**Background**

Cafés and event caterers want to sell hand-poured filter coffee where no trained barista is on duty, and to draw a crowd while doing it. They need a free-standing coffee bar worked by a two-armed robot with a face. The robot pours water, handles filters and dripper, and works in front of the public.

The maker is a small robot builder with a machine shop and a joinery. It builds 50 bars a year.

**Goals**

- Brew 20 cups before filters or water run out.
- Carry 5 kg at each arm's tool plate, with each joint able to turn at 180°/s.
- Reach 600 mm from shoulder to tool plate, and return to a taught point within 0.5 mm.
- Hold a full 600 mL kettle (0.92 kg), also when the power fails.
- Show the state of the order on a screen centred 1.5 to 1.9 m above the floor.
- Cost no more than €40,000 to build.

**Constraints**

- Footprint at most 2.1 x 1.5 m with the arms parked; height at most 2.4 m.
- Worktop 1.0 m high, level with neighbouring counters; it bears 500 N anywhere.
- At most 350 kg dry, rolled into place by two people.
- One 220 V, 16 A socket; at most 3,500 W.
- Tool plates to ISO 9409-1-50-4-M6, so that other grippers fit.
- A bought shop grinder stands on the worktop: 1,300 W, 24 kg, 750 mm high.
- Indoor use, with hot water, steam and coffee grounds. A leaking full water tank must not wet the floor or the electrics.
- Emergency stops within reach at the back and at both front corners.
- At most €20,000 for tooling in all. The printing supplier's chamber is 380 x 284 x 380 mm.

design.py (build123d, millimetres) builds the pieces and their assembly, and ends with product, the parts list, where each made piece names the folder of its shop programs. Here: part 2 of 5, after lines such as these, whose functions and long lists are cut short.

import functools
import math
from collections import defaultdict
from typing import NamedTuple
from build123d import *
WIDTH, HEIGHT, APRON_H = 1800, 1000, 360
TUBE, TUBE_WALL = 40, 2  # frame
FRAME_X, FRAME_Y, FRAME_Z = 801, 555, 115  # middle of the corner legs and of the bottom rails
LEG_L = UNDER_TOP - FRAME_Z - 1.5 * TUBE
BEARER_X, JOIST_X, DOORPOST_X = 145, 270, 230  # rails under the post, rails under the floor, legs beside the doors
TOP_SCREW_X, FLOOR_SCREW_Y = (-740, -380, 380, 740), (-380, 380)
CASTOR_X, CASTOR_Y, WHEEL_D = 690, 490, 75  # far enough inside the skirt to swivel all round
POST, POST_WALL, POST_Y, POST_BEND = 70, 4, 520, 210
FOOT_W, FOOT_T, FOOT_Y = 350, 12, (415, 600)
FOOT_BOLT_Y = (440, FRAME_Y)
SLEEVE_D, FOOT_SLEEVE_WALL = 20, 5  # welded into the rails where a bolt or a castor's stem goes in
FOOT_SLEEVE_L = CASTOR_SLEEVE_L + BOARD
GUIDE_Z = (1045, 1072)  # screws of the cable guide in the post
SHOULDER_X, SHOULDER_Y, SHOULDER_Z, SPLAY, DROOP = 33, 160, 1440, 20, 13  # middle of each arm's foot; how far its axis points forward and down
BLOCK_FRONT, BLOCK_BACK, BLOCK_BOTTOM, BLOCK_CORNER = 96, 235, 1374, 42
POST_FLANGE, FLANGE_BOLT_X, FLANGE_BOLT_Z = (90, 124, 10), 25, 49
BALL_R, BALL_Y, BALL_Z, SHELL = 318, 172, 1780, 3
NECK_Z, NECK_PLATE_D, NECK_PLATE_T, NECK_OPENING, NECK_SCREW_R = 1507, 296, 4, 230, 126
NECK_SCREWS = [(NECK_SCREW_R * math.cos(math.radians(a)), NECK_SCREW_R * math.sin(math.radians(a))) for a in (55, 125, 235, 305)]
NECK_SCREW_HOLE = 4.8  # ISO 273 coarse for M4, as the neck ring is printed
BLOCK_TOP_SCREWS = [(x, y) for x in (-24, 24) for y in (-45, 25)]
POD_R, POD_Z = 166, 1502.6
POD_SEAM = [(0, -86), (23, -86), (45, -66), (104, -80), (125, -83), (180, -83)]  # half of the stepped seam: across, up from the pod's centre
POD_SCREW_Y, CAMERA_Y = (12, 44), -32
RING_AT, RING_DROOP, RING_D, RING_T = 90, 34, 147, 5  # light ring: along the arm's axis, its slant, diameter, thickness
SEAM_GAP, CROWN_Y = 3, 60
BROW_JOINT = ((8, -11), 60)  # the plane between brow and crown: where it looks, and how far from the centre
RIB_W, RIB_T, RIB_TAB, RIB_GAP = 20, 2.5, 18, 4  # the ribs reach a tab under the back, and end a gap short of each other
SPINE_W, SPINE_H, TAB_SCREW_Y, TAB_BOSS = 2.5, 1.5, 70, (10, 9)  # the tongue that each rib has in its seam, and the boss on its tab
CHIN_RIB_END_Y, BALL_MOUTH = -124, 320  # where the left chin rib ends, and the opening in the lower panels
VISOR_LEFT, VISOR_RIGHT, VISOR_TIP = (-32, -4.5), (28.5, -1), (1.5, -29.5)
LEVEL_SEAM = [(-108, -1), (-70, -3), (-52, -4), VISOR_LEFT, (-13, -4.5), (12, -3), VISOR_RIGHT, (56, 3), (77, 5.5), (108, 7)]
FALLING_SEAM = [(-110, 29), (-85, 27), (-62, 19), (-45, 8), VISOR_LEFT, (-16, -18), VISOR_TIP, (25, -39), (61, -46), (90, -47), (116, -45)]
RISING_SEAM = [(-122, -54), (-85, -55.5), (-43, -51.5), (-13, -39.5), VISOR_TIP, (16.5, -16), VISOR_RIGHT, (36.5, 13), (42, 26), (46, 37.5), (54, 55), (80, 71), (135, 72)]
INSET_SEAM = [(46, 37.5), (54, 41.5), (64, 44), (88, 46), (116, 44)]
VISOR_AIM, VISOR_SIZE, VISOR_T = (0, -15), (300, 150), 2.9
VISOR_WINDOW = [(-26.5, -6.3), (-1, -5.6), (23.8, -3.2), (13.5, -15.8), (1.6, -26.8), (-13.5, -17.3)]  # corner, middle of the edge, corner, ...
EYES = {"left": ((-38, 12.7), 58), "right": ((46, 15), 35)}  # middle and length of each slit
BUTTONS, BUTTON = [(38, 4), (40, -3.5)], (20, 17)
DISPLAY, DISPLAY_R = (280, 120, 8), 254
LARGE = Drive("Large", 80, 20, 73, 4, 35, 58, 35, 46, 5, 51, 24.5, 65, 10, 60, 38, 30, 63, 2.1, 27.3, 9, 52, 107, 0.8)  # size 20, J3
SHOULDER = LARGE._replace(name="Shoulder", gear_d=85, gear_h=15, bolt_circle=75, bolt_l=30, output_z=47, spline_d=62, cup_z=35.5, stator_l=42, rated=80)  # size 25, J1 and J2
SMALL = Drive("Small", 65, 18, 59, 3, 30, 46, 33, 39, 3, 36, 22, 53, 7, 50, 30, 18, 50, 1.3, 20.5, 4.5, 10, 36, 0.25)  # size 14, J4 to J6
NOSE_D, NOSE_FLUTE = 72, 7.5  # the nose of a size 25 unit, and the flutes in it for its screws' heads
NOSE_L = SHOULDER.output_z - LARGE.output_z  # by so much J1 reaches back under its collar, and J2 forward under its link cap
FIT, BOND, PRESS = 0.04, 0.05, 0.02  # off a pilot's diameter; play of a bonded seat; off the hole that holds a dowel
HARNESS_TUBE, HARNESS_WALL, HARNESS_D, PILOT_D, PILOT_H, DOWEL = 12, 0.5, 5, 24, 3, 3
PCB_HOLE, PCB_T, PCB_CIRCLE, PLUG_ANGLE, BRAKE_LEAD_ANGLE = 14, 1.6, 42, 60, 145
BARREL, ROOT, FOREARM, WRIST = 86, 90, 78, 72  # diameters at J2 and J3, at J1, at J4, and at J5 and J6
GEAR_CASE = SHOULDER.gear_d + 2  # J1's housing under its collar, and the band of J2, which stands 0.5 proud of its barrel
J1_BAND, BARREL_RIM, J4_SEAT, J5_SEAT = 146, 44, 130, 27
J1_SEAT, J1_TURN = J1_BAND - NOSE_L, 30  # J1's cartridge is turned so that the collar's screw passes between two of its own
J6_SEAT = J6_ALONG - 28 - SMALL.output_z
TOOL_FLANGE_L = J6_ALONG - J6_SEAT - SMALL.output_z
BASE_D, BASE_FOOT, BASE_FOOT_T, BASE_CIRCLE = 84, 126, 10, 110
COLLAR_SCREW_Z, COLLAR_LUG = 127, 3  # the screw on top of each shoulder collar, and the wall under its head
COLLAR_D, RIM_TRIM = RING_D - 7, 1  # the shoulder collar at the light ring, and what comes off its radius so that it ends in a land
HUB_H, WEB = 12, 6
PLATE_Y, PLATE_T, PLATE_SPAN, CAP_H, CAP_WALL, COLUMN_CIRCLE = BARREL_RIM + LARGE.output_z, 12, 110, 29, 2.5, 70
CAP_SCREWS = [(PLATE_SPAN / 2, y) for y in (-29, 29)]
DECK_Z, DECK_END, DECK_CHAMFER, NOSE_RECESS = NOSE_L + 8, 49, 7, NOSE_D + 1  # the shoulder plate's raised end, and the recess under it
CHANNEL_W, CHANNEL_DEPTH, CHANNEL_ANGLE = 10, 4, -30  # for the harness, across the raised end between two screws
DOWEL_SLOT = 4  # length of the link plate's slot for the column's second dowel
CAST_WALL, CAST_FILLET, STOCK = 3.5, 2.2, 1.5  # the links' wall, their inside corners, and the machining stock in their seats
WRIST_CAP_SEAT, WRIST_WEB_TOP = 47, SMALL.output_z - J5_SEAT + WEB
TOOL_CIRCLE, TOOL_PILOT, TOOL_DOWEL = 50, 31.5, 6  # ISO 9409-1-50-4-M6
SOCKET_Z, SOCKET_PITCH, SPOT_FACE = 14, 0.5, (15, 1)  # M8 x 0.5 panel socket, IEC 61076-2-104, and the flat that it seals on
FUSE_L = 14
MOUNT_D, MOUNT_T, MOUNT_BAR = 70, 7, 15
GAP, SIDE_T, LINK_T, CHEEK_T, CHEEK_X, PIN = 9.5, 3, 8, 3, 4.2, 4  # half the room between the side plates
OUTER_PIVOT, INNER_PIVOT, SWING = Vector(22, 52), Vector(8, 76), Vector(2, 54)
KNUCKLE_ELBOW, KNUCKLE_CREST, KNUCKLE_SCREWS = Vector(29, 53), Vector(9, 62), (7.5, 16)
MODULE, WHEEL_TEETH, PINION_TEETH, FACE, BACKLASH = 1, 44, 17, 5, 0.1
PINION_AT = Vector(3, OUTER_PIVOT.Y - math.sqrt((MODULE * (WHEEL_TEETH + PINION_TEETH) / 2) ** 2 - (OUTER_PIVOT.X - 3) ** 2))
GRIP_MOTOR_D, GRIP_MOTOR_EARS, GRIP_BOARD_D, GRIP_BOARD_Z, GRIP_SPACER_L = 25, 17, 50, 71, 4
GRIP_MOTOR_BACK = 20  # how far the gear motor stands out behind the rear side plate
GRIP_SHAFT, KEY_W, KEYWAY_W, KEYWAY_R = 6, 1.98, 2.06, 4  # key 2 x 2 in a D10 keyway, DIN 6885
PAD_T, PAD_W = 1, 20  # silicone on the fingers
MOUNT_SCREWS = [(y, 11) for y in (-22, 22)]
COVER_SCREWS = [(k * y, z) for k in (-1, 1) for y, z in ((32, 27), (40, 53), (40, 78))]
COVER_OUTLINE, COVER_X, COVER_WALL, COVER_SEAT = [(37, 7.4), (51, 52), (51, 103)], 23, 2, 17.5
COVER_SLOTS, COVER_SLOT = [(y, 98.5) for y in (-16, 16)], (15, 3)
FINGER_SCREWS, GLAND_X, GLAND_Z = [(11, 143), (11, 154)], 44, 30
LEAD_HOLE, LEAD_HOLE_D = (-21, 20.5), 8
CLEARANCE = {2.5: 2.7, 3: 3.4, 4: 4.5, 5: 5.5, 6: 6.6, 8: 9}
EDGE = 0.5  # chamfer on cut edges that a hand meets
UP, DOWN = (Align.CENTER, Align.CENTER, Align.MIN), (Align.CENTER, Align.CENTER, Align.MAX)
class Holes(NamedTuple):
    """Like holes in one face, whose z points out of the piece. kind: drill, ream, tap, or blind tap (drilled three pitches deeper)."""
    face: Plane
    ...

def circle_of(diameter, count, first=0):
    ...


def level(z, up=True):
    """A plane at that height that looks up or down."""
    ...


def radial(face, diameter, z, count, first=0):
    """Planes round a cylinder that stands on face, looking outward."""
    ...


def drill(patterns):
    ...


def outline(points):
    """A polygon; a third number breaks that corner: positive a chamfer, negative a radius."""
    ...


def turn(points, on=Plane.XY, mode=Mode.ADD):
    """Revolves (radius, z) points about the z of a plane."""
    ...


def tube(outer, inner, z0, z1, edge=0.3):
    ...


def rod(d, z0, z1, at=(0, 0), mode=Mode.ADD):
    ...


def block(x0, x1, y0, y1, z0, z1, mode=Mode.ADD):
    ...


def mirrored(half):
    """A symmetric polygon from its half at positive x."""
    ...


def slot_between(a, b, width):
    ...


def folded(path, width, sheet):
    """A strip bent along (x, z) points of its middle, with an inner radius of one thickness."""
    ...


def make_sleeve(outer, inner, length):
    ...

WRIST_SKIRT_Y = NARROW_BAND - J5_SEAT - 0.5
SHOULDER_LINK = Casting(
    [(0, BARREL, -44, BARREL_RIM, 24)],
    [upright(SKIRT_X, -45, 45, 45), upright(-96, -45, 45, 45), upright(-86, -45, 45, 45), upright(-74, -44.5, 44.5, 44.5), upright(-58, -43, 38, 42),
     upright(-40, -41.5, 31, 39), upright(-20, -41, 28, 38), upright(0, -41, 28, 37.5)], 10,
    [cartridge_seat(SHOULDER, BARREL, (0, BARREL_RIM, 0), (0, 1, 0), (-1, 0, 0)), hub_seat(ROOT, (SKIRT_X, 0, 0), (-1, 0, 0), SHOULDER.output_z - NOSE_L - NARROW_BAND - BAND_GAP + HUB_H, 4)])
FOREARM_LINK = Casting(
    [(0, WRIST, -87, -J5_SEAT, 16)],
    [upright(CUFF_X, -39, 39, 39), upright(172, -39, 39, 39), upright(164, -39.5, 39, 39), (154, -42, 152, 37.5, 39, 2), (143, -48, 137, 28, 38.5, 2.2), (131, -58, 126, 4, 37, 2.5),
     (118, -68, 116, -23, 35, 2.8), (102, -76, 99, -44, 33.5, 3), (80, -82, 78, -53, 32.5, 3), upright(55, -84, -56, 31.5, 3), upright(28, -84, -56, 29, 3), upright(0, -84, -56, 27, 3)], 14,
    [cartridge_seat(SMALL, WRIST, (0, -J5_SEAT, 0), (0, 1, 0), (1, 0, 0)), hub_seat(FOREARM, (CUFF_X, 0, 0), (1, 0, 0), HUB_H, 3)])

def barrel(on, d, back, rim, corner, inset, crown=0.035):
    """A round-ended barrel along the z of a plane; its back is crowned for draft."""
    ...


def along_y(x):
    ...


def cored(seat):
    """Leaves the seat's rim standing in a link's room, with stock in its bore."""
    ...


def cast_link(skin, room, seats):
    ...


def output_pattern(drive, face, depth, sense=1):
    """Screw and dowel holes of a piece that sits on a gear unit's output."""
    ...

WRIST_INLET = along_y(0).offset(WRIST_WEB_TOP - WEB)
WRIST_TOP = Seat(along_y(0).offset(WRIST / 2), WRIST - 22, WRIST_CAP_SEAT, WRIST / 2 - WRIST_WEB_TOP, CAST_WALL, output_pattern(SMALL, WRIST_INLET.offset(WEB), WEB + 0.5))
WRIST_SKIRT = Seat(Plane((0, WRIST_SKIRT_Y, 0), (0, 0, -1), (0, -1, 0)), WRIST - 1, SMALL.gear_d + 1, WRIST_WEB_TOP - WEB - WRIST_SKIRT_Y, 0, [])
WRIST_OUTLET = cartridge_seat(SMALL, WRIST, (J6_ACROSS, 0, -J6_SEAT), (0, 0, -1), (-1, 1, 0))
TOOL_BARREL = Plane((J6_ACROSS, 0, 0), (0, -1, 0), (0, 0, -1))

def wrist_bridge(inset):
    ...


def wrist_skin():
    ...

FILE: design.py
def wrist_room():
    r, floor, ceiling = WRIST / 2, WRIST_WEB_TOP + STOCK, WRIST / 2 - CAST_WALL
    with BuildPart() as room:
        wrist_bridge(CAST_WALL)
        turn([(0, -r), (r + 0.5, -r), (r + 0.5, floor), (0, floor)], along_y(0), Mode.SUBTRACT)
        barrel(TOOL_BARREL, WRIST, -36, J6_SEAT, 13, CAST_WALL, 0.09)
        cored(WRIST_OUTLET)
        skirt, pilot, mouth = WRIST_SKIRT.bore / 2 - STOCK, PILOT_D / 2 - STOCK, WRIST_CAP_SEAT / 2 - STOCK
        turn([(0, WRIST_SKIRT_Y - 1), (skirt, WRIST_SKIRT_Y - 1), (skirt, floor - WEB - 2 * STOCK, -CAST_FILLET), (pilot, floor - WEB - 2 * STOCK), (pilot, floor), (r - 4.3, floor, -CAST_FILLET),
              (r - 4.3, ceiling, -5.5), (mouth, ceiling), (mouth, r + 1), (0, r + 1)], along_y(0))
    return room.part


def make_wrist_link():
    with BuildPart() as link:
        add(cast_link(wrist_skin(), wrist_room(), [WRIST_OUTLET, WRIST_SKIRT, WRIST_TOP]))
        drill([Holes(WRIST_INLET.offset(WEB), [(0, 0)], PILOT_D, WEB + 1)])
    return link.part


CAP_RING, CAP_RING_Z = (44, 1.5), -1.9  # O-ring


def make_wrist_cap():
    """Its O-ring, squeezed by a fifth, seals the wrist link and holds the cap, which a blade lifts off."""
    spigot, groove = WRIST_CAP_SEAT / 2 - 0.15, WRIST_CAP_SEAT / 2 - 0.8 * CAP_RING[1]
    with BuildPart() as cap:
        turn([(0, 0), (groove - 1.5, 0), (groove - 1.5, -4.4), (spigot, -4.4, 0.5), (spigot, CAP_RING_Z - 1), (groove, CAP_RING_Z - 1), (groove, CAP_RING_Z + 1), (spigot, CAP_RING_Z + 1),
              (spigot, 0), (WRIST_CAP_SEAT / 2 + 1.5, 0), (WRIST_CAP_SEAT / 2 + 1.5, 1.6, -1.2), (0, 1.6)])
    return cap.part


def make_cap_ring():
    with BuildPart() as ring:
        Torus(sum(CAP_RING) / 2, CAP_RING[1] / 2)
    return ring.part


def hub_holes(drive, link):
    seat, screw = link.seats[1], link.seats[1].holes[0]
    thread = next(d for d, clear in CLEARANCE.items() if clear == screw.d)
    return [*output_pattern(drive, level(hub_web(drive)), hub_web(drive) + 0.5), *(Holes(p, [(0, 0)], thread, 8, "blind tap") for p in radial(Plane.XY, seat.bore, HUB_H / 2, 6, 30))]


def hub_web(drive):
    return WEB if drive is SMALL else 8


def hub(drive, link):
    r = (link.seats[1].bore - FIT) / 2
    with BuildPart() as part:
        turn([(PILOT_D / 2, 0, 0.5), (r, 0, 0.3), (r, HUB_H, 0.8), (r - 11, HUB_H, 0.3), (r - 11, hub_web(drive)), (PILOT_D / 2, hub_web(drive), 0.5)])
        drill(hub_holes(drive, link))
    return part.part


def make_root_hub():
    return hub(SHOULDER, SHOULDER_LINK)


def make_forearm_hub():
    return hub(SMALL, FOREARM_LINK)


def foot_screws():
    return circle_of(BASE_CIRCLE, 5, 36)


def foot_dowels():
    return circle_of(BASE_CIRCLE, 5)[1::3]


def arm_base_holes():
    """It has a hole for the collar's screw on either shoulder."""
    foot, rim = level(0, False), level(J1_SEAT).rotated((0, 0, J1_TURN))
    seats = [Plane(shoulder(side).location.inverse() * collar_plane(side).location * COLLAR_SCREW.location) for side in (-1, 1)]
    return [*(Holes(seat, [(0, 0)], 3, (BASE_D - SHOULDER.sleeve_d) / 2 + 0.5, "tap") for seat in seats), Holes(foot, foot_screws(), CLEARANCE[5], BASE_FOOT_T + 0.5), Holes(foot, foot_dowels(), 5.03, BASE_FOOT_T + 0.5, "ream"),
            Holes(rim, circle_of(SHOULDER.bolt_circle, 6), SHOULDER.bolt, 11, "blind tap"), Holes(rim, circle_of(SHOULDER.bolt_circle, 1, 30), DOWEL - PRESS, 7, "ream")]


def make_arm_base():
    with BuildPart() as base:
        turn([(SHOULDER.sleeve_d / 2, 0, 0.5), (BASE_FOOT / 2, 0, 0.5), (BASE_FOOT / 2, BASE_FOOT_T, 0.5), (BASE_D / 2, BASE_FOOT_T, -5), (BASE_D / 2, J1_SEAT, 0.5), (SHOULDER.sleeve_d / 2, J1_SEAT, 0.5)])
        drill(arm_base_holes())
    return base.part


def cap_and_column_holes():
    top, column, through = level(PLATE_T), Plane((PLATE_SPAN, 0, PLATE_T)), PLATE_T + 0.5
    return [Holes(top, CAP_SCREWS, 3.4, through), Holes(column, circle_of(COLUMN_CIRCLE, 6), CLEARANCE[4], through), Holes(column, circle_of(COLUMN_CIRCLE, 1, 90), DOWEL + 0.03, through, "ream")]


def link_plate_holes():
    top, through = level(PLATE_T), PLATE_T + 0.5
    return [*output_pattern(LARGE, top, through), Holes(top, [(0, 0)], PILOT_D, through, "ream"), *cap_and_column_holes()]


def shoulder_plate_holes():
    top, through = level(DECK_Z), DECK_Z - NOSE_L + 0.5
    return [*output_pattern(SHOULDER, top, through), Holes(top, [(0, 0)], PILOT_D, through, "ream"), *cap_and_column_holes()]


def harness_channel():
    return [(0, 0), *circle_of(NOSE_D, 1, CHANNEL_ANGLE), (PLATE_SPAN, 0)]


def link_plate_slot():
    """It points at the reamed hole: the dowel there locates the column, and the one here only clocks it."""
    with BuildSketch(mode=Mode.PRIVATE) as slot:
        with Locations((PLATE_SPAN, -COLUMN_CIRCLE / 2)):
            SlotOverall(DOWEL_SLOT, DOWEL + 0.03, rotation=90)
    return slot.sketch


def link_plate_outline():
    with BuildSketch(mode=Mode.PRIVATE) as blank:
        slot_between((0, 0), (PLATE_SPAN, 0), BARREL - 2 * CAP_WALL - 0.6)
        with Locations((PLATE_SPAN, 0)):
            Circle(22, mode=Mode.SUBTRACT)
    return blank.sketch


def make_link_plate():
    """Steps from the output of J3 across to the column of the elbow link."""
    with BuildPart() as plate:
        extrude(link_plate_outline(), PLATE_T)
        drill(link_plate_holes())
        extrude(link_plate_slot(), PLATE_T, mode=Mode.SUBTRACT)
    return plate.part


def make_shoulder_plate():
    """Steps from the output of J2 across to the column of the upper arm. Its raised end lies over the gear unit's nose, and is chamfered to clear the link cap."""
    with BuildPart() as plate:
        extrude(link_plate_outline(), DECK_Z)
        chamfer(faces().sort_by(Axis.Z)[-1].outer_wire().edges(), DECK_CHAMFER)
        block(DECK_END, PLATE_SPAN + BARREL, -BARREL, BARREL, PLATE_T, DECK_Z, Mode.SUBTRACT)
        turn([(0, 0), (NOSE_RECESS / 2 + EDGE, 0), (NOSE_RECESS / 2, EDGE), (NOSE_RECESS / 2, NOSE_L), (0, NOSE_L)], mode=Mode.SUBTRACT)
        with BuildSketch(level(DECK_Z)):
            bore, bend, column = harness_channel()
            slot_between(bore, bend, CHANNEL_W)
            slot_between(bend, column, CHANNEL_W)
        extrude(amount=-CHANNEL_DEPTH, mode=Mode.SUBTRACT)
        drill(shoulder_plate_holes())
        extrude(link_plate_slot(), PLATE_T, mode=Mode.SUBTRACT)
    return plate.part


def make_link_cap():
    with BuildPart() as cap:
        for inset, mode in ((0, Mode.ADD), (CAP_WALL, Mode.SUBTRACT)):
            with BuildPart(mode=mode):
                with BuildSketch(level(0.2)):
                    slot_between((0, 0), (PLATE_SPAN, 0), BARREL - 2 * inset)
                extrude(amount=CAP_H - 0.2 - inset)
                fillet(edges().group_by(Axis.Z)[-1], 17 - inset)
        for at in CAP_SCREWS:
            rod(8, PLATE_T, CAP_H - 2.4, at)
            rod(2.3, PLATE_T, PLATE_T + 9, at, Mode.SUBTRACT)
    return cap.part


# The tool flange lies on J6's output at z = 0; its face is ISO 9409-1-50-4-M6.
SOCKET_FACE = Plane((0, SPOT_FACE[1] - WRIST / 2, SOCKET_Z), (1, 0, 0), (0, -1, 0))


def tool_flange_holes():
    face, back = level(TOOL_FLANGE_L), level(0, False)
    return [Holes(face, circle_of(SMALL.output_circle, 6), 6, TOOL_FLANGE_L - WEB, "flat"), Holes(back, circle_of(SMALL.output_circle, 6), CLEARANCE[3], WEB + 1),
            Holes(back, circle_of(SMALL.output_circle, 1, -30), DOWEL + 0.03, 6, "ream"), Holes(face, circle_of(TOOL_CIRCLE, 4, 45), 6, 11, "blind tap"),
            Holes(face, circle_of(TOOL_CIRCLE, 1, 90), TOOL_DOWEL, 7, "ream"), Holes(SOCKET_FACE.offset(SPOT_FACE[1]), [(0, 0)], *SPOT_FACE, "flat"),
            Holes(SOCKET_FACE, [(0, 0)], 8 - SOCKET_PITCH, (WRIST - TOOL_PILOT) / 2 + 1), Holes(SOCKET_FACE, [(0, 0)], 8, 9.5, "blind tap", fine=SOCKET_PITCH)]


def make_tool_flange():
    with BuildPart() as flange:
        turn([(PILOT_D / 2, 0, 0.5), (WRIST / 2, 0, 0.4), (WRIST / 2, TOOL_FLANGE_L, 0.8), (TOOL_PILOT / 2, TOOL_FLANGE_L, 0.3), (TOOL_PILOT / 2, WEB), (PILOT_D / 2, WEB, 0.5)])
        drill(tool_flange_holes())
    return flange.part


def make_tool_socket():
    """Panel socket with its screwed-on cable plug."""
    with BuildPart() as socket:
        turn([(0, -8), (4, -8, 0.5), (4, 0), (7, 0), (7, 4), (5.5, 4), (5.5, 6), (7, 6, 0.5), (7, 15, 0.5), (6, 15), (6, 30, -2), (3.5, 36), (0, 36)])
    return socket.part


def make_tool_fuse():
    """In a sleeve on the socket's supply pin"""
    with BuildPart() as fuse:
        turn([(0, -8 - FUSE_L), (2.5, -8 - FUSE_L, -1), (2.5, -8), (0, -8)])
    return fuse.part


# ================================================================ Grippers. Their flat pieces are drawn with x across the jaws and y toward the tips.
def gripper_mount_holes():
    return [Holes(level(MOUNT_T), circle_of(TOOL_CIRCLE, 4, 45), CLEARANCE[6], MOUNT_T + 0.5, sink=13.8), Holes(level(0, False), circle_of(TOOL_CIRCLE, 1, -90), TOOL_DOWEL + 0.03, 6, "ream"),
            Holes(Plane.YZ.offset(GAP), MOUNT_SCREWS, 3, 2 * GAP + 0.5, "tap")]


def make_gripper_mount():
    with BuildPart() as mount:
        turn([(0, -PILOT_H), ((TOOL_PILOT - FIT) / 2, -PILOT_H, 0.5), ((TOOL_PILOT - FIT) / 2, 0), (MOUNT_D / 2, 0, 0.5), (MOUNT_D / 2, MOUNT_T), (MOUNT_D / 2 - 4, MOUNT_T), (MOUNT_D / 2 - 4, MOUNT_BAR, 0.5), (0, MOUNT_BAR)])
        for x0, x1 in ((GAP, MOUNT_D), (-MOUNT_D, -GAP)):
            block(x0, x1, -MOUNT_D, MOUNT_D, MOUNT_T, MOUNT_BAR, Mode.SUBTRACT)
        drill(gripper_mount_holes())
    return mount.part


def pivots():
    return [(k * p.X, p.Y) for p in (OUTER_PIVOT, INNER_PIVOT) for k in (1, -1)]


def grip_board_screws():
    return [(x, y + GRIP_BOARD_Z) for x, y in circle_of(PCB_CIRCLE, 3, 90)]


def grip_motor_screws():
    return [(PINION_AT.X + k * GRIP_MOTOR_EARS, PINION_AT.Y) for k in (-1, 1)]


def side_plate_holes():
    top, through = level(SIDE_T), SIDE_T + 0.5
    return [Holes(top, pivots(), PIN - PRESS, through, "ream"), Holes(top, MOUNT_SCREWS, CLEARANCE[3], through), Holes(top, COVER_SCREWS, 3, through, "tap"),
            Holes(top, grip_board_screws() + grip_motor_screws(), 2.5, through, "tap")]


def make_side_plate():
    with BuildPart() as plate:
        with BuildSketch():
            add(outline(mirrored([(28, MOUNT_T + 0.4, -2), (28, 18), (37, 23, -3), (46, 50, -10), (46, 84, -8), (12, 98, -6)])))
            with Locations(PINION_AT):
                Circle(GRIP_MOTOR_D / 2 + 0.25, mode=Mode.SUBTRACT)
            with Locations(LEAD_HOLE):
                Circle(LEAD_HOLE_D / 2, mode=Mode.SUBTRACT)
        extrude(amount=SIDE_T)
        drill(side_plate_holes())
    return plate.part


def knuckle_holes():
    top, along = level(LINK_T), KNUCKLE_ELBOW.normalized()
    return [Holes(top, [(0, 0), (SWING.X, SWING.Y)], PIN + 0.03, LINK_T + 0.5, "ream"), Holes(top, [(along.X * r, along.Y * r) for r in KNUCKLE_SCREWS], 3, LINK_T + 0.5, "tap")]


def make_knuckle():
    with BuildPart() as knuckle:
        with BuildSketch():
            Circle(8)
            for a, b in (((0, 0), KNUCKLE_ELBOW), (KNUCKLE_ELBOW, KNUCKLE_CREST), (KNUCKLE_CREST, SWING)):
                slot_between(a, b, 10)
        extrude(amount=LINK_T)
        drill(knuckle_holes())
    return knuckle.part


def inner_link_holes():
    return [Holes(level(LINK_T), [(0, 0), (SWING.length, 0)], PIN + 0.03, LINK_T + 0.5, "ream")]


def make_inner_link():
    with BuildPart() as link:
        with BuildSketch():
            slot_between((0, 0), (SWING.length, 0), 10)
        extrude(amount=LINK_T)
        drill(inner_link_holes())
    return link.part


def jaw_pins():
    return [((p + SWING).X, (p + SWING).Y) for p in (OUTER_PIVOT, INNER_PIVOT)]


def jaw_cheek_holes():
    return [Holes(level(CHEEK_T), jaw_pins(), PIN - PRESS, CHEEK_T + 0.5, "ream"), Holes(level(CHEEK_T), FINGER_SCREWS, 3, CHEEK_T + 0.5)]


def make_jaw_cheek():
    with BuildPart() as cheek:
        with BuildSketch():
            slot_between(*jaw_pins(), 13)
            slot_between((FINGER_SCREWS[1][0], jaw_pins()[1][1]), FINGER_SCREWS[1], 10)
        extrude(amount=CHEEK_T)
        drill(jaw_cheek_holes())
    return cheek.part


def gear_outline(teeth, module=MODULE, backlash=BACKLASH):
    """Involute teeth of 20 degrees, the first on the x axis."""
    pitch = module * teeth / 2
    base, root, tip = pitch * math.cos(math.radians(20)), pitch - 1.25 * module, pitch + module
    involute = lambda r: math.tan(a := math.acos(min(base / r, 1))) - a
    half = lambda r: (math.pi * module / 2 - backlash) / (2 * pitch) + involute(pitch) - involute(r)
    polar = lambda r, a: (r * math.cos(a), r * math.sin(a))
    radii, step = [root + (tip - root) * k / 5 for k in range(6)], 2 * math.pi / teeth
    with BuildSketch(mode=Mode.PRIVATE) as sketch:
        with BuildLine():
            for middle in (k * step for k in range(teeth)):
                Spline([polar(r, middle - half(r)) for r in radii])
                Line(polar(tip, middle - half(tip)), polar(tip, middle + half(tip)))
                Spline([polar(r, middle + half(r)) for r in radii[::-1]])
                Line(polar(root, middle + half(root)), polar(root, middle + step - half(root)))
        make_face()
    return sketch.sketch


WHEEL_PHASE = -90 / WHEEL_TEETH  # a quarter of a pitch, so that the two like wheels mesh


def knuckle_wheel_holes():
    return [Holes(level(FACE), [circle_of(2 * r, 1, WHEEL_PHASE)[0] for r in KNUCKLE_SCREWS], CLEARANCE[3], FACE + 0.5, sink=7)]


def make_knuckle_wheel():
    with BuildPart() as wheel:
        extrude(gear_outline(WHEEL_TEETH), FACE)
        rod(PIN + 0.03, 0, FACE, mode=Mode.SUBTRACT)
        drill(knuckle_wheel_holes())
    return wheel.part


def make_pinion():
    with BuildPart() as pinion:
        extrude(gear_outline(PINION_TEETH), FACE)
        rod(GRIP_SHAFT + 0.03, 0, FACE, mode=Mode.SUBTRACT)
        block(0, KEYWAY_R, -KEYWAY_W / 2, KEYWAY_W / 2, 0, FACE, Mode.SUBTRACT)
    return pinion.part


def make_grip_motor():
    """Its ears lie on the rear side plate, at z = 0."""
    with BuildPart() as motor:
        rod(GRIP_MOTOR_D, -GRIP_MOTOR_BACK, SIDE_T + GAP + LINK_T / 2 - 0.5)
        with BuildSketch():
            slot_between((-GRIP_MOTOR_EARS, 0), (GRIP_MOTOR_EARS, 0), 7)
        extrude(amount=-3)
        drill([Holes(level(0), circle_of(2 * GRIP_MOTOR_EARS, 2), CLEARANCE[2.5], 3)])
        rod(GRIP_SHAFT + 0.1, 6, 20, mode=Mode.SUBTRACT)
    return motor.part

def make_grip_motor_shaft():
    """With its key."""
    tip = SIDE_T + GAP + LINK_T / 2 + FACE
    with BuildPart() as shaft:
        turn([(0, 6.1), (GRIP_SHAFT / 2 - 0.01, 6.1), (GRIP_SHAFT / 2 - 0.01, tip, 0.3), (0, tip)])
        block(0, KEYWAY_R - 0.2, -KEY_W / 2, KEY_W / 2, tip - FACE, tip - 0.3)
    return shaft.part


def gripper_cover(hump):
    """Half of the gripper's shell; the front half has a hump over the board, the back half a boss over the gear motor."""
    boss_z = GAP + SIDE_T + GRIP_MOTOR_BACK + 0.5 + COVER_WALL
    with BuildPart() as cover:
        for inset, mode in ((0, Mode.ADD), (COVER_WALL, Mode.SUBTRACT)):
            with BuildPart(mode=mode):
                shape = outline(mirrored([(COVER_OUTLINE[0][0] - inset - 6.2, -12), (COVER_OUTLINE[1][0] - inset, COVER_OUTLINE[1][1], -90), (COVER_OUTLINE[2][0] - inset, COVER_OUTLINE[2][1] - inset, inset - 14)]))
                extrude(shape, COVER_X - inset, dir=(0, 0, 1))
                fillet([e for e in edges().group_by(Axis.Z)[-1] if e.center().Y > 0], 6 - inset)
                if hump:
                    with BuildSketch(level(COVER_X - inset)):
                        with Locations((0, GRIP_BOARD_Z - 0.5)):
                            RectangleRounded(60 - 2 * inset, 52 - inset, 10 - inset)
                    extrude(amount=6, taper=20)
                    fillet(edges().group_by(Axis.Z)[-1], 4 - inset)
                else:
                    turn([(0, COVER_X - 4), (18 - inset, COVER_X - 4), (16 - inset, boss_z - inset, inset - 4), (0, boss_z - inset)], Plane((-PINION_AT.X, PINION_AT.Y, 0)))
        block(-60, 60, -20, COVER_OUTLINE[0][1], -1, 40, Mode.SUBTRACT)
        block(-60, 60, 40, 110, -1, CHEEK_X + CHEEK_T + 0.8, Mode.SUBTRACT)
        with BuildSketch(level(COVER_SEAT)):
            with Locations(*COVER_SLOTS):
                SlotOverall(*COVER_SLOT)
        extrude(amount=12, mode=Mode.SUBTRACT)
        for at in COVER_SCREWS:
            rod(8.4, GAP + SIDE_T, COVER_X - 1, at)
        drill([Holes(level(COVER_X), COVER_SCREWS, 6, COVER_X - COVER_SEAT), Holes(level(COVER_SEAT), COVER_SCREWS, CLEARANCE[3], 6),
               Holes(Plane((-55 if hump else 55, GLAND_Z, 0), (0, 1, 0), (-1 if hump else 1, 0, 0)), [(0, 0)], 8.2, 20)])
    return cover.part


def make_gripper_front_cover():
    return gripper_cover(True)


def make_gripper_back_cover():
    return gripper_cover(False)


def make_cable_grommet():
    with BuildPart() as grommet:
        turn([(2.3, -5.5), (5.5, -5.5), (5.5, -4), (4.1, -4), (4.1, 2), (5.5, 2), (5.5, 5), (3.2, 12), (2.3, 12)])
    return grommet.part


def finger_root(thick):
    """Slots for the jaw's two cheeks, and the holes of two screws."""
    (x, _), (_, y) = FINGER_SCREWS
    for k in (-1, 1):
        with Locations((x, 120, k * (CHEEK_X + CHEEK_T / 2))):
            Box(10.4, y + 5.4 - 120, CHEEK_T + 0.3, align=(Align.CENTER, Align.MIN, Align.CENTER), mode=Mode.SUBTRACT)
    drill([Holes(level(thick / 2), FINGER_SCREWS, 6, thick / 2 - 9.5), Holes(level(9.5), FINGER_SCREWS, 3, 3), Holes(level(9.5), FINGER_SCREWS, 2.3, 20)])


KETTLE_HOLLOW = [(14, 220, -3), (19, 200, -25), (14, 178, -3)]


def kettle_finger_outline():
    return outline([(1, 137, -1), (20, 137, -1), (20, 161, -4), (31, 170, -4), (31, 217), (46, 217, -2), (46, 236, -2), (15, 238, -3), *KETTLE_HOLLOW, (1, 174, -2)])


def make_kettle_finger():
    """A slim tine with a block at its tip; the hollow along its inner face centres the kettle."""
    with BuildPart() as finger:
        extrude(kettle_finger_outline(), 12, both=True)
        finger_root(24)
    return finger.part


def make_kettle_pad():
    """Lines the finger's hollow."""
    with BuildPart() as pad:
        with BuildSketch():
            add(Pos(-PAD_T, 0) * kettle_finger_outline())
            add(kettle_finger_outline(), mode=Mode.SUBTRACT)
            with Locations(KETTLE_HOLLOW[1][:2]):
                Rectangle(16, 34, mode=Mode.INTERSECT)
        extrude(amount=PAD_W / 2, both=True)
    return pad.part


DRIPPER_JAW_X, DRIPPER_JAW_Y = 1.2, (204, 255)
PEG_Y, PEG_Z, PEG_D, PEG_L = 230, 12.4, 4, 5  # each jaw's peg enters the dripper's tongue, or the socket of the other jaw


def make_dripper_pad():
    with BuildPart() as pad:
        block(DRIPPER_JAW_X - PAD_T, DRIPPER_JAW_X, DRIPPER_JAW_Y[0] + 1, DRIPPER_JAW_Y[1] - 3, -PAD_W / 2, PAD_W / 2)
    return pad.part


def make_dripper_finger():
    """A broad jaw with a flute in each face and a notch on the inside. It pinches a filter by its tip, and the dripper by its flat tongue."""
    with BuildPart() as finger:
        extrude(outline([(2, 137, -1), (26, 137, -2), (26, 170, -6), (49, 196, -6), (49, DRIPPER_JAW_Y[1], -3), (DRIPPER_JAW_X, DRIPPER_JAW_Y[1], -2),
                         (DRIPPER_JAW_X, DRIPPER_JAW_Y[0]), (13, 192, -3), (2, 172, -3)]), 16, both=True)
        for k in (-1, 1):
            with Locations(Plane((27, 256, k * 25), (1, 0, 0), (0, 1, 0))):
                Cylinder(14, 66, align=DOWN, mode=Mode.SUBTRACT)
        turn([(0, 0), (PEG_D / 2, 0), (PEG_D / 2, PEG_L - 2), (PEG_D / 2 - 1, PEG_L), (0, PEG_L)], Plane((DRIPPER_JAW_X, PEG_Y, PEG_Z), z_dir=(-1, 0, 0)))
        drill([Holes(Plane((DRIPPER_JAW_X, PEG_Y, -PEG_Z), z_dir=(-1, 0, 0)), [(0, 0)], PEG_D + 0.5, PEG_L - 1.5)])
        finger_root(32)
    return finger.part


# ================================================================ Post and shoulders
def outward(side, droop):
    """Out of the pod: side is -1 on the left and 1 on the right."""
    splay, droop = math.radians(SPLAY), math.radians(droop)
    return Vector(side * math.cos(droop) * math.cos(splay), -math.cos(droop) * math.sin(splay), -math.sin(droop))


def shoulder(side):
    """The face that carries an arm's foot; its x points to the thin edge of the shoulder block."""
    axis = outward(side, DROOP)
    return Plane((side * SHOULDER_X, SHOULDER_Y, SHOULDER_Z), axis * axis.X * side - Vector(side, 0, 0), axis)


def ring_plane(side):
    """The light ring's outer face; its x is level."""
    normal = outward(side, RING_DROOP)
    return Plane(shoulder(side).offset(RING_AT).origin + normal * 2.5, Vector(0, 0, 1).cross(normal), normal)


def collar_plane(side):
    """On the arm's foot, with its y upward."""
    return Plane(shoulder(side).origin, Vector(0, 0, 1).cross(outward(side, DROOP)), outward(side, DROOP))


COLLAR_SCREW = Plane((0, BASE_D / 2, COLLAR_SCREW_Z), (1, 0, 0), (0, 1, 0))
POST_END = BLOCK_BACK + POST_FLANGE[2]
BLOCK_BACK_FACE = Plane((0, BLOCK_BACK, SHOULDER_Z), (-1, 0, 0), (0, 1, 0))
FLANGE_BOLTS = [(x, z) for x in (-FLANGE_BOLT_X, FLANGE_BOLT_X) for z in (-FLANGE_BOLT_Z, FLANGE_BOLT_Z)]
FOOT_BOLTS = [(x, y) for x in (-BEARER_X, BEARER_X) for y in FOOT_BOLT_Y]


def post_holes():
    return [Holes(Plane((k * POST / 2, POST_Y, 0), (0, k, 0), (k, 0, 0)), [(0, z) for z in GUIDE_Z], CLEARANCE[6], POST_WALL + 0.5) for k in (-1, 1)]


def make_post():
    with BuildPart() as post:
        with BuildLine():
            FilletPolyline((0, POST_Y, HEIGHT + FOOT_T), (0, POST_Y, SHOULDER_Z), (0, POST_END, SHOULDER_Z), radius=POST_BEND)
        with BuildSketch(Plane((0, POST_Y, HEIGHT + FOOT_T))):
            RectangleRounded(POST, POST, 2 * POST_WALL)
            RectangleRounded(POST - 2 * POST_WALL, POST - 2 * POST_WALL, POST_WALL, mode=Mode.SUBTRACT)
        sweep()
        drill(post_holes())
    return post.part


def make_post_foot():
    with BuildPart() as foot:
        with BuildSketch():
            with Locations((0, sum(FOOT_Y) / 2)):
                RectangleRounded(FOOT_W, FOOT_Y[1] - FOOT_Y[0], 12)
            with Locations((0, POST_Y)):
                RectangleRounded(POST - 2 * POST_WALL - 0.4, POST - 2 * POST_WALL - 0.4, POST_WALL, mode=Mode.SUBTRACT)
        extrude(amount=FOOT_T)
        chamfer(faces().sort_by(Axis.Z)[-1].outer_wire().edges(), EDGE)
        drill(post_foot_holes())
    return foot.part


def post_foot_holes():
    return [Holes(level(FOOT_T), FOOT_BOLTS, CLEARANCE[8], FOOT_T + 0.5)]


def make_post_flange():
    with BuildPart() as flange:
        with BuildSketch():
            RectangleRounded(*POST_FLANGE[:2], 10)
            Circle(20, mode=Mode.SUBTRACT)
        extrude(amount=POST_FLANGE[2])
        drill(post_flange_holes())
    return flange.part


def post_flange_holes():
    return [Holes(level(POST_FLANGE[2]), FLANGE_BOLTS, CLEARANCE[8], POST_FLANGE[2] + 0.5)]


def make_foot_sleeve():
    """Stands on a rail's bottom wall and reaches through the worktop, so that the post is clamped to solid steel."""
    return make_sleeve(SLEEVE_D, SLEEVE_D - 2 * FOOT_SLEEVE_WALL, FOOT_SLEEVE_L)


def cable_guide_holes():
    half = POST / 2 - POST_WALL - 0.3
    return [Holes(Plane((k * half, 0, 0), (0, k, 0), (k, 0, 0)), [(0, z) for z in GUIDE_Z], 6, 14, "tap") for k in (-1, 1)]


def make_cable_guide():
    """Keeps the three harnesses off the post's wall"""
    side = POST - 2 * POST_WALL - 0.6
    with BuildPart() as guide:
        with BuildSketch(level(GUIDE_Z[0] - 9)):
            RectangleRounded(side, side, POST_WALL + 1)
            RectangleRounded(side - 26, side - 10, 8, mode=Mode.SUBTRACT)
        extrude(amount=GUIDE_Z[1] - GUIDE_Z[0] + 18)
        drill(cable_guide_holes())
    return guide.part


def shoulder_block_holes():
    top, bottom = Plane((0, BALL_Y, NECK_Z)), Plane((0, BALL_Y, BLOCK_BOTTOM), (-1, 0, 0), (0, 0, -1))
    holes = [Holes(BLOCK_BACK_FACE, [(0, 0)], 25, BLOCK_BACK - SHOULDER_Y + 22), Holes(BLOCK_BACK_FACE, FLANGE_BOLTS, 8, 18, "blind tap"),
             Holes(top, [(0, SHOULDER_Y - BALL_Y)], 16, NECK_Z - BLOCK_BOTTOM + 1), Holes(top, BLOCK_TOP_SCREWS, 6, 11, "blind tap"), Holes(bottom, [(0, y) for y in POD_SCREW_Y], 4, 10, "blind tap")]
    for side in (-1, 1):
        holes += [Holes(shoulder(side), foot_screws(), 5, 12, "blind tap"), Holes(shoulder(side), foot_dowels(), 5 - PRESS, 9, "ream")]
    return holes


SHOULDER_BORE = (40, 32)  # way for the harness into each arm's foot: diameter, depth


def make_shoulder_block():
    with BuildPart() as wedge:
        profile = outline([(BLOCK_FRONT, BLOCK_BOTTOM, BLOCK_CORNER), (BLOCK_BACK, BLOCK_BOTTOM), (BLOCK_BACK, NECK_Z), (BLOCK_FRONT, NECK_Z)])
        extrude(Plane.YZ * profile, 100, both=True)
        for side in (-1, 1):
            split(bisect_by=shoulder(side), keep=Keep.BOTTOM)
        drill([Holes(shoulder(side), [(0, 0)], *SHOULDER_BORE) for side in (-1, 1)] + shoulder_block_holes())
    return wedge.part


def make_shoulder_collar():
    """Blends from the light ring to the band of J1, and slides off with its lights when its one screw is out; z = 0 is the arm's foot."""
    slant = Plane(Pos(0, 0, RING_AT) * Rot(RING_DROOP - DROOP, 0, 0) * Pos(0, 0, 2.5))
    with BuildPart() as collar:
        for inset, mode in ((0, Mode.ADD), (2.7, Mode.SUBTRACT)):
            with BuildPart(mode=mode):
                for plane, d in ((slant, COLLAR_D - inset), (Plane(Pos(0, 0, 121) * Rot(9, 0, 0)), 107 - inset / 2), (level(J1_BAND - 0.3), ROOT)):
                    with BuildSketch(plane):
                        Circle(d / 2 - inset)
                loft()
                if inset:
                    with Locations(COLLAR_SCREW):
                        Cylinder(5, 30, align=UP, mode=Mode.SUBTRACT)
        rim = COLLAR_D / 2 - RIM_TRIM
        turn([(rim, -1), (RING_D / 2, -1), (RING_D / 2, 5), (rim, 5)], slant, Mode.SUBTRACT)
        drill([Holes(COLLAR_SCREW.offset(30), [(0, 0)], 6, 30 - COLLAR_LUG), Holes(COLLAR_SCREW.offset(COLLAR_LUG), [(0, 0)], CLEARANCE[3], COLLAR_LUG + 1)])
        turn([(BASE_D / 2 + 0.1, J1_SEAT - 3.5, 0.5), (ROOT / 2 + 3, J1_SEAT - 3.5), (ROOT / 2 - 1, J1_BAND - 0.3), (BASE_D / 2 + 0.1, J1_BAND - 0.3)])
        rod(GEAR_CASE + 0.4, J1_SEAT - 0.5, J1_BAND, mode=Mode.SUBTRACT)
    return collar.part


def make_light_ring():
    with BuildPart() as ring:
        with BuildSketch():
            Circle(RING_D / 2)
            Circle(56, mode=Mode.SUBTRACT)
        extrude(amount=RING_T)
    return ring.part


def make_led_ring():
    with BuildPart() as ring:
        tube(130, 116, -2.5, 0, 0.2)
    return ring.part


# ================================================================ Pod, drawn about its centre
POD = Pos(0, BALL_Y, POD_Z)


def pod_shell():
    with BuildPart() as shell:
        Sphere(POD_R, rotation=(0, 0, 90))
        Sphere(POD_R - SHELL, rotation=(0, 0, 90), mode=Mode.SUBTRACT)
        split(bisect_by=level(NECK_Z - POD_Z), keep=Keep.BOTTOM)
        for side in (-1, 1):
            with Locations(POD.inverse() * ring_plane(side).offset(-30).location):
                Cylinder(RING_D / 2 + 0.6, 60, align=UP, mode=Mode.SUBTRACT)
        with BuildSketch(Plane((0, 100, SHOULDER_Z - POD_Z - 2), (-1, 0, 0), (0, 1, 0))):
            RectangleRounded(POST + 3, POST + 8, 8)
        extrude(amount=100, mode=Mode.SUBTRACT)
    return shell.part


def pod_part(upper):
    lift, far = (1, 20) if upper else (-1, -200)
    with BuildPart() as part:
        add(pod_shell())
        extrude(Plane.XZ * outline(mirrored([*((x, z + lift) for x, z in POD_SEAM[1:]), (POD_SEAM[-1][0], far)])), 200, both=True, mode=Mode.INTERSECT)
    return part.part


def make_pod_upper_cover():
    """Its flange lies under the neck plate."""
    top = NECK_Z - POD_Z
    with BuildPart() as cover:
        add(pod_part(True))
        with BuildSketch(level(top - SHELL)):
            Circle(POD_R - 1.5)
            Circle(NECK_OPENING / 2 + 2, mode=Mode.SUBTRACT)
        extrude(amount=SHELL)
        drill([Holes(level(top), NECK_SCREWS, NECK_SCREW_HOLE, SHELL + 1)])
    return cover.part


CAMERA_Z = 11 - POD_R  # 6 below the camera's flange, inside the lower cover


def make_pod_lower_cover():
    seat = BLOCK_BOTTOM - POD_Z
    with BuildPart() as cover:
        with BuildPart():
            for y in POD_SCREW_Y:
                rod(15, -POD_R, seat, (0, y))
            rod(68, -POD_R, CAMERA_Z + 6, (0, CAMERA_Y))
            Sphere(POD_R - 1.5, rotation=(0, 0, 90), mode=Mode.INTERSECT)
        add(pod_part(False))
        screws = [(0, -y) for y in POD_SCREW_Y]
        drill([Holes(level(-POD_R, False), screws, 8.5, POD_R + seat - 4), Holes(level(seat - 4, False), screws, CLEARANCE[4], 5), Holes(level(CAMERA_Z + 6), [(0, CAMERA_Y)], 58.4, 30)])
    return cover.part


def make_dome_camera():
    """z = 0 is the underside of its flange."""
    with BuildPart() as camera:
        turn([(0, 8), (25, 8), (25, 2), (33, 2), (33, 0), (29, 0), (29, -23), (23, -25), (23, -49, -22), (0, -49)])
    return camera.part


LIGHT_LEAD_X, LIGHT_LEAD_Y = 98, -20
NECK_CABLE_HOLES = [(0, SHOULDER_Y - BALL_Y), (-LIGHT_LEAD_X, LIGHT_LEAD_Y), (LIGHT_LEAD_X, LIGHT_LEAD_Y)]


def make_neck_plate():
    with BuildPart() as plate:
        with BuildSketch():
            Circle(NECK_PLATE_D / 2)
            with Locations(*NECK_CABLE_HOLES):
                Circle(PILOT_D / 2, mode=Mode.SUBTRACT)
            with Locations(*BLOCK_TOP_SCREWS):
                Circle(CLEARANCE[6] / 2, mode=Mode.SUBTRACT)
            with Locations(*NECK_SCREWS):
                Circle(NECK_SCREW_HOLE / 2, mode=Mode.SUBTRACT)
        extrude(amount=NECK_PLATE_T)
        drill(neck_plate_holes())
    return plate.part


HEAD_UNITS = {"Speaker": ((70, 36, 30), (0, -80)), "Light driver": ((70, 40, 22), (0, 72))}


def ears(size, at=(0, 0), reach=8):
    return [(at[0] + k * (size[0] / 2 + reach), at[1]) for k in (-1, 1)]


def neck_plate_holes():
    return [Holes(level(NECK_PLATE_T), [p for size, at in HEAD_UNITS.values() for p in ears(size, at)], 4, NECK_PLATE_T + 0.5, "tap")]


# ================================================================ Ball, drawn about its centre
BALL = Pos(0, BALL_Y, BALL_Z)
INSIDE = BALL_R - SHELL
RING_FLOOR = NECK_Z + NECK_PLATE_T - BALL_Z
RING_TOP = RING_FLOOR + 16


def bearing(right, up):
    right, up = math.radians(right), math.radians(up)
    return Vector(math.sin(right) * math.cos(up), -math.cos(right) * math.cos(up), math.sin(up))


def facing(spot, distance=0):
    """A plane that looks out of the ball at that spot, with its x level."""
    return Plane(bearing(*spot) * distance, Vector(0, 0, 1).cross(bearing(*spot)), bearing(*spot))


def shell(outer, inner, about=facing(VISOR_AIM)):
    with BuildPart(mode=Mode.PRIVATE) as hollow:
        with BuildSketch(Plane(about.location * Rot(90, 0, 0))):
            Circle(outer)
            Circle(inner, mode=Mode.SUBTRACT)
            split(bisect_by=Plane.YZ)
        revolve(axis=Axis((0, 0, 0), about.z_dir))
    return hollow.part


def ribbon(seam, width, start=0, end=None):
    """A wall through the ball's skin that follows a seam, from one of its spots to another."""
    spots = [bearing(*spot) * BALL_R for spot in seam]
    path = Edge.make_spline(spots)
    t0, t1 = (path.param_at_point(spots[k]) if k else whole for k, whole in ((start, 0), (end, 1)))
    steps = max(round(16 * (t1 - t0)), 4)
    with BuildPart(mode=Mode.PRIVATE) as wall:
        for t in (t0 + (t1 - t0) * k / steps for k in range(steps + 1)):
            out = (path @ t).normalized()
            with BuildSketch(Plane(out * (BALL_R - 6), out, out.cross(path % t).cross(out))):
                Rectangle(24, width)
        loft()
    return wall.part


def visor_cone(spots, grow=0):
    """A three-sided funnel from the ball's centre, through corners and the middles of the edges."""
    aim = facing(VISOR_AIM, BALL_R)
    flat = [aim.to_local_coords(bearing(*spot) * (BALL_R / bearing(*spot).dot(aim.z_dir))) for spot in spots]
    with BuildSketch(mode=Mode.PRIVATE) as triangle:
        with BuildLine():
            for k in (0, 2, 4):
                ThreePointArc(*[(p.X, p.Y) for p in (flat * 2)[k:k + 3]])
        make_face()
        if grow:
            offset(amount=grow)
    with BuildPart(mode=Mode.PRIVATE) as funnel:
        loft([facing(VISOR_AIM, BALL_R * f) * scale(triangle.sketch, f, about=(0, 0, 0), mode=Mode.PRIVATE).face() for f in (0.7, 1.1)], ruled=True)
    return funnel.part


VISOR_OUTLINE = [VISOR_LEFT, (-1.5, -4), VISOR_RIGHT, (16.5, -16), VISOR_TIP, (-16, -18)]
SEAMS = {"level": LEVEL_SEAM, "falling": FALLING_SEAM, "rising": RISING_SEAM, "inset": INSET_SEAM}


def slit(length, grow=0):
    return outline(mirrored([(4.5 + grow, -length / 2 - grow, -1.5), (2.8 + grow, length / 2 + grow, -1.5)]))


@functools.cache
def face_panels():
    """The front of the ball, parted by its seams."""
    with BuildPart() as windows:
        for spot, length in EYES.values():
            extrude(facing(spot, BALL_R - 10) * slit(length, 0.25), 20, dir=bearing(*spot))
        for spot in BUTTONS:
            with BuildSketch(facing(spot, BALL_R - 10)):
                RectangleRounded(BUTTON[0] + 0.4, BUTTON[1] + 0.4, 4)
            extrude(amount=20)
    with BuildPart() as front:
        add(shell(BALL_R, INSIDE))
        block(-400, 400, -400, CROWN_Y, NECK_Z - BALL_Z + 0.3, 400, Mode.INTERSECT)
        rod(BALL_MOUTH, -BALL_R, RING_TOP, mode=Mode.SUBTRACT)
        add([windows.part, *(ribbon(seam, SEAM_GAP) for seam in SEAMS.values())], mode=Mode.SUBTRACT)
    return front.part.solids()


# Each panel and rib has a frame of its own, in which it lies in the printer: a spot on it, and three turns about that spot.
PANELS = {"Brow": ((-8, 38), (-123, 9, 60)), "Crown": ((-95, 62), (145, -118, 52)), "Left temple": ((-75, 10), (30, 80, -20)), "Right temple": ((70, 25), (-5, 5, -5)),
          "Left cheek": ((-58, -27), (70, -20, 65)), "Right cheek": ((58, -21), (65, 20, -70)), "Chin": ((15, -50), (50, 20, 0)), "Crown inset": ((75, 56), (70, -85, 55))}
# Ribs: spot, turns, seam, and its first and last spot on that seam
RIBS = {"Left level rib": ((-70, -3), (80, 85, -75), "level", 0, 3), "Right level rib": ((66, 4), (-85, -15, -5), "level", 6, None), "Left temple rib": ((-68, 22), (-75, -15, -65), "falling", 0, 4),
        "Right chin rib": ((55, -45), (50, 60, -35), "falling", 6, None), "Left chin rib": ((-25, -46), (-50, 80, -70), "rising", 1, 4),
        "Right temple rib": ((46, 37.5), (-5, 30, -65), "rising", 6, None), "Inset rib": ((75, 45), (30, 85, 50), "inset", 0, None)}
VISOR_FRAME = facing(VISOR_AIM).location * Rot(0, 0, 40)


def own_frame(name):
    spot, turns = (PANELS | RIBS)[name][:2]
    return facing(spot, BALL_R).location * Rot(*turns).inverse()


def laid_out(name, solids):
    """The solid that lies at the named piece's spot, in that piece's frame."""
    spot = own_frame(name).position
    with BuildPart() as piece:
        add(own_frame(name).inverse() * min(solids, key=lambda s: (s.center() - spot).length))
    return piece.part


def forehead(keep):
    """The largest panel is bonded from brow and crown and the joint filled"""
    return max(face_panels(), key=lambda s: s.area).split(facing(*BROW_JOINT), keep).solids()


def crown_lip():
    """Reaches under the brow, from one temple's rib to the other's"""
    with BuildPart() as lip:
        add(shell(INSIDE, INSIDE - RIB_T))
        with Locations(facing(*BROW_JOINT)):
            Box(2 * BALL_R, 2 * BALL_R, RIB_W, mode=Mode.INTERSECT)
        block(-400, 400, -400, CROWN_Y, 0, 400, Mode.INTERSECT)
        add([ribbon(seam, RIB_W + 2 * RIB_GAP) for seam in (FALLING_SEAM, RISING_SEAM)], mode=Mode.SUBTRACT)
    return max(lip.part.solids(), key=lambda s: s.volume)


# The pieces that take the back's six screws, each at one end of a seam
TABS = {"Left level rib": (LEVEL_SEAM, 0), "Right level rib": (LEVEL_SEAM, -1), "Left temple rib": (FALLING_SEAM, 0), "Right chin rib": (FALLING_SEAM, -1),
        "Neck ring": (RISING_SEAM, 0), "Inset rib": (INSET_SEAM, -1)}


def tab_screw(name):
    """On the ball's outside, where a seam would run on under the back."""
    seam, end = TABS[name]
    spots = [bearing(*spot) * BALL_R for spot in seam]
    crossings = [Vector(v) for v in Edge.make_spline(spots).intersect(Plane.ZX.offset(TAB_SCREW_Y)).vertices()]
    out = min(crossings, key=lambda p: (p - spots[end]).length).normalized()
    return Plane(out * BALL_R, z_dir=out)


def tab_boss(name):
    """With the pilot hole for one screw of the back."""
    with Locations(tab_screw(name).offset(-SHELL - 1)):
        Cylinder(TAB_BOSS[0] / 2, TAB_BOSS[1] - 1, align=DOWN)
    drill([Holes(tab_screw(name), [(0, 0)], 2.3, SHELL + TAB_BOSS[1] + 1)])


def clear_neck_ring():
    """The left chin rib ends just clear of the neck ring's rim, square to the skin, in a blunt tail."""
    turn([(0, 0), (2 * math.sqrt(INSIDE ** 2 - RING_TOP ** 2), 2 * RING_TOP), (0, 2 * RING_TOP)], mode=Mode.SUBTRACT)
    block(-400, 400, CHIN_RIB_END_Y, 400, -400, 400, Mode.SUBTRACT)


def rib(name):
    """A dark strip behind a seam. The panels on both sides butt against its tongue, and are bonded to it."""
    seam, start, end = RIBS[name][2:]
    crossing = {"Left temple rib": (LEVEL_SEAM, 2, 4), "Right temple rib": (LEVEL_SEAM, 5, 7), "Left chin rib": (FALLING_SEAM, 5, 7), "Inset rib": (RISING_SEAM, 7, 11)}.get(name)
    with BuildPart() as strip:
        add(shell(INSIDE, INSIDE - RIB_T))
        with BuildPart():
            add(ribbon(SEAMS[seam], SPINE_W))
            add(shell(INSIDE + SPINE_H, INSIDE - 1), mode=Mode.INTERSECT)
            block(-400, 400, -400, CROWN_Y, -400, 400, Mode.INTERSECT)
        add(ribbon(SEAMS[seam], RIB_W, start, end), mode=Mode.INTERSECT)
        block(-400, 400, -400, CROWN_Y + RIB_TAB, -400, 400, Mode.INTERSECT)
        add([visor_cone(VISOR_OUTLINE, 12 + RIB_GAP), *([ribbon(crossing[0], RIB_W + 2 * RIB_GAP, *crossing[1:])] if crossing else [])], mode=Mode.SUBTRACT)
        if name in TABS:
            tab_boss(name)
        if name == "Left chin rib":
            clear_neck_ring()
    return laid_out(name, strip.part.solids())


def make_brow():
    return laid_out("Brow", forehead(Keep.TOP))


def make_crown():
    with BuildPart() as crown:
        add([*forehead(Keep.BOTTOM), crown_lip()])
    return laid_out("Crown", crown.part.solids())


def make_left_temple():
    return laid_out("Left temple", face_panels())


def make_right_temple():
    return laid_out("Right temple", face_panels())


def make_left_cheek():
    return laid_out("Left cheek", face_panels())


def make_right_cheek():
    return laid_out("Right cheek", face_panels())


def make_chin():
    return laid_out("Chin", face_panels())


def make_crown_inset():
    return laid_out("Crown inset", face_panels())


def ball_back_holes():
    return [Holes(tab_screw(name), [(0, 0)], CLEARANCE[3], SHELL + 1) for name in TABS]


def make_ball_back():
    """The head's service cover: one formed dome, which is screwed to the ribs' tabs"""
    with BuildPart() as dome:
        add(shell(BALL_R, INSIDE, Plane.YZ))
        block(-400, 400, CROWN_Y + 0.4, 400, NECK_Z - BALL_Z + 0.3, 400, Mode.INTERSECT)
        drill(ball_back_holes())
    return dome.part


def make_left_level_rib():
    return rib("Left level rib")


def make_right_level_rib():
    return rib("Right level rib")


def make_left_temple_rib():
    return rib("Left temple rib")


def make_right_temple_rib():
    return rib("Right temple rib")


def make_left_chin_rib():
    return rib("Left chin rib")


def make_right_chin_rib():
    return rib("Right chin rib")


def make_inset_rib():
    return rib("Inset rib")


def make_visor_frame():
    """The bezel between the three seams, on a flange that reaches under the panels."""
    with BuildPart() as frame:
        for outer, grow in ((INSIDE, 12), (BALL_R - 0.5, -3)):
            with BuildPart():
                add(shell(outer, INSIDE - RIB_T + (outer > INSIDE)))
                add(visor_cone(VISOR_OUTLINE, grow), mode=Mode.INTERSECT)
        add(visor_cone(VISOR_WINDOW), mode=Mode.SUBTRACT)
    with BuildPart() as piece:
        add(VISOR_FRAME.inverse() * frame.part)
    return piece.part


def make_visor():
    with BuildPart() as visor:
        add(shell(INSIDE - RIB_T, INSIDE - RIB_T - VISOR_T, Plane.XZ))
        Box(*VISOR_SIZE, BALL_R, align=UP, mode=Mode.INTERSECT)
    return visor.part


def eye(length):
    with BuildPart() as inset:
        for outer, grow in ((INSIDE, 4), (BALL_R - 0.3, 0)):
            with BuildPart():
                add(shell(outer, INSIDE - 2, Plane.XZ))
                extrude(slit(length, grow), BALL_R + 5, dir=(0, 0, 1), mode=Mode.INTERSECT)
    return inset.part


def make_left_eye():
    return eye(EYES["left"][1])


def make_right_eye():
    return eye(EYES["right"][1])


def make_button_body():
    with BuildPart() as body:
        with BuildSketch(level(BALL_R - 16)):
            RectangleRounded(*BUTTON, 3.8)
        extrude(amount=15.8)
        with BuildSketch(level(BALL_R - 4)):
            RectangleRounded(BUTTON[0] - 3.8, BUTTON[1] - 3.8, 2.4)
        extrude(amount=5, mode=Mode.SUBTRACT)
    return body.part


def make_button_cap():
    with BuildPart() as cap:
        with BuildSketch(level(BALL_R - 4)):
            RectangleRounded(BUTTON[0] - 4, BUTTON[1] - 4, 2.3)
        extrude(amount=4.6)
        fillet(edges().group_by(Axis.Z)[-1], 0.8)
    return cap.part


NECK_RING_D, NECK_RING_T, STAND_W, STAND_SHEET, STAND_SCREWS = 372, 10, 80, 2, [(x, -130) for x in (-25, 25)]


def make_neck_ring():
    """The ball's foot: the lower panels are bonded to its spherical rim, a boss takes the back's lowest screw, and four screws hold it on the neck plate."""
    with BuildPart() as ring:
        rod(NECK_RING_D, RING_FLOOR, RING_TOP)
        Sphere(INSIDE, mode=Mode.INTERSECT)
        with BuildPart(mode=Mode.SUBTRACT):
            rod(2 * BALL_R, RING_FLOOR + NECK_RING_T, 0)
            Sphere(INSIDE - SHELL, mode=Mode.INTERSECT)
        rod(NECK_OPENING, RING_FLOOR, RING_TOP, mode=Mode.SUBTRACT)
        top = level(RING_FLOOR + NECK_RING_T)
        drill([Holes(top, NECK_SCREWS, 5, NECK_RING_T + 1), Holes(top, STAND_SCREWS, 2.3, NECK_RING_T - 1)])
        tab_boss("Neck ring")
    return ring.part


DISPLAY_BACK = facing(VISOR_AIM, DISPLAY_R)
DISPLAY_SCREWS = [(x, 0) for x in (-25, 25)]


def display_stand_path():
    """(y, z) along the middle of the strip: foot, leg, and the pad behind the display."""
    pad, foot = DISPLAY_BACK.offset(-STAND_SHEET / 2), RING_FLOOR + NECK_RING_T + STAND_SHEET / 2
    low, high = (pad.origin + pad.y_dir * v for v in (-45, 25))
    return [(-116, foot), (-150, foot), (low.Y, low.Z), (high.Y, high.Z)]


def display_stand_holes():
    return [Holes(level(RING_FLOOR + NECK_RING_T + STAND_SHEET), STAND_SCREWS, 3.4, STAND_SHEET + 0.5), Holes(DISPLAY_BACK, DISPLAY_SCREWS, CLEARANCE[4], STAND_SHEET + 0.5)]


def make_display_stand():
    with BuildPart() as stand:
        add(Rot(0, 0, 90) * folded(display_stand_path(), STAND_W, STAND_SHEET))
        drill(display_stand_holes())
    return stand.part


def make_display():
    with BuildPart() as display:
        Box(*DISPLAY, align=UP)
        drill([Holes(level(0, False), DISPLAY_SCREWS, 4, 6.5)])
    return display.part


# ================================================================ Cabinet
LONG_RAIL, CROSS_RAIL = 2 * FRAME_X + TUBE, 2 * FRAME_Y - TUBE
PANEL_X, PANEL_Y = FRAME_X + TUBE / 2, FRAME_Y + TUBE / 2  # outside of the frame
TAPPING_PILOT = 3.4


def frame_tube(length, holes):
    """Square tube along x, about its middle."""
    with BuildPart() as part:
        with BuildSketch(Plane.YZ):
            RectangleRounded(TUBE, TUBE, 2 * TUBE_WALL)
            RectangleRounded(TUBE - 2 * TUBE_WALL, TUBE - 2 * TUBE_WALL, TUBE_WALL, mode=Mode.SUBTRACT)
        extrude(amount=length / 2, both=True)
        drill(holes)
    return part.part


def across(places, d, depth=TUBE + 0.5):
    return Holes(level(TUBE / 2), [(x, 0) for x in places], d, depth)


def sleeved(places, bolt):
    """A sleeve enters through the top wall, and its bolt goes on through the bottom one."""
    return [across(places, bolt), across(places, SLEEVE_D + 0.5, TUBE_WALL + 0.5)]


def castor_rail_holes():
    return sleeved((-CASTOR_Y, CASTOR_Y), 12.5)

def top_rail_holes():
    return [*sleeved((-BEARER_X, BEARER_X), CLEARANCE[8]), across(TOP_SCREW_X, 5.2, TUBE_WALL + 0.5),
            Holes(level(-TUBE / 2, False), [(x, 0) for x in TOP_SCREW_X], 12, TUBE_WALL + 0.5)]


def cross_rail_holes():
    return [across(FLOOR_SCREW_Y, TAPPING_PILOT, TUBE_WALL + 0.5), *sleeved([FOOT_BOLT_Y[0]], CLEARANCE[8])]


LEG_Z = FRAME_Z + TUBE / 2 + LEG_L / 2
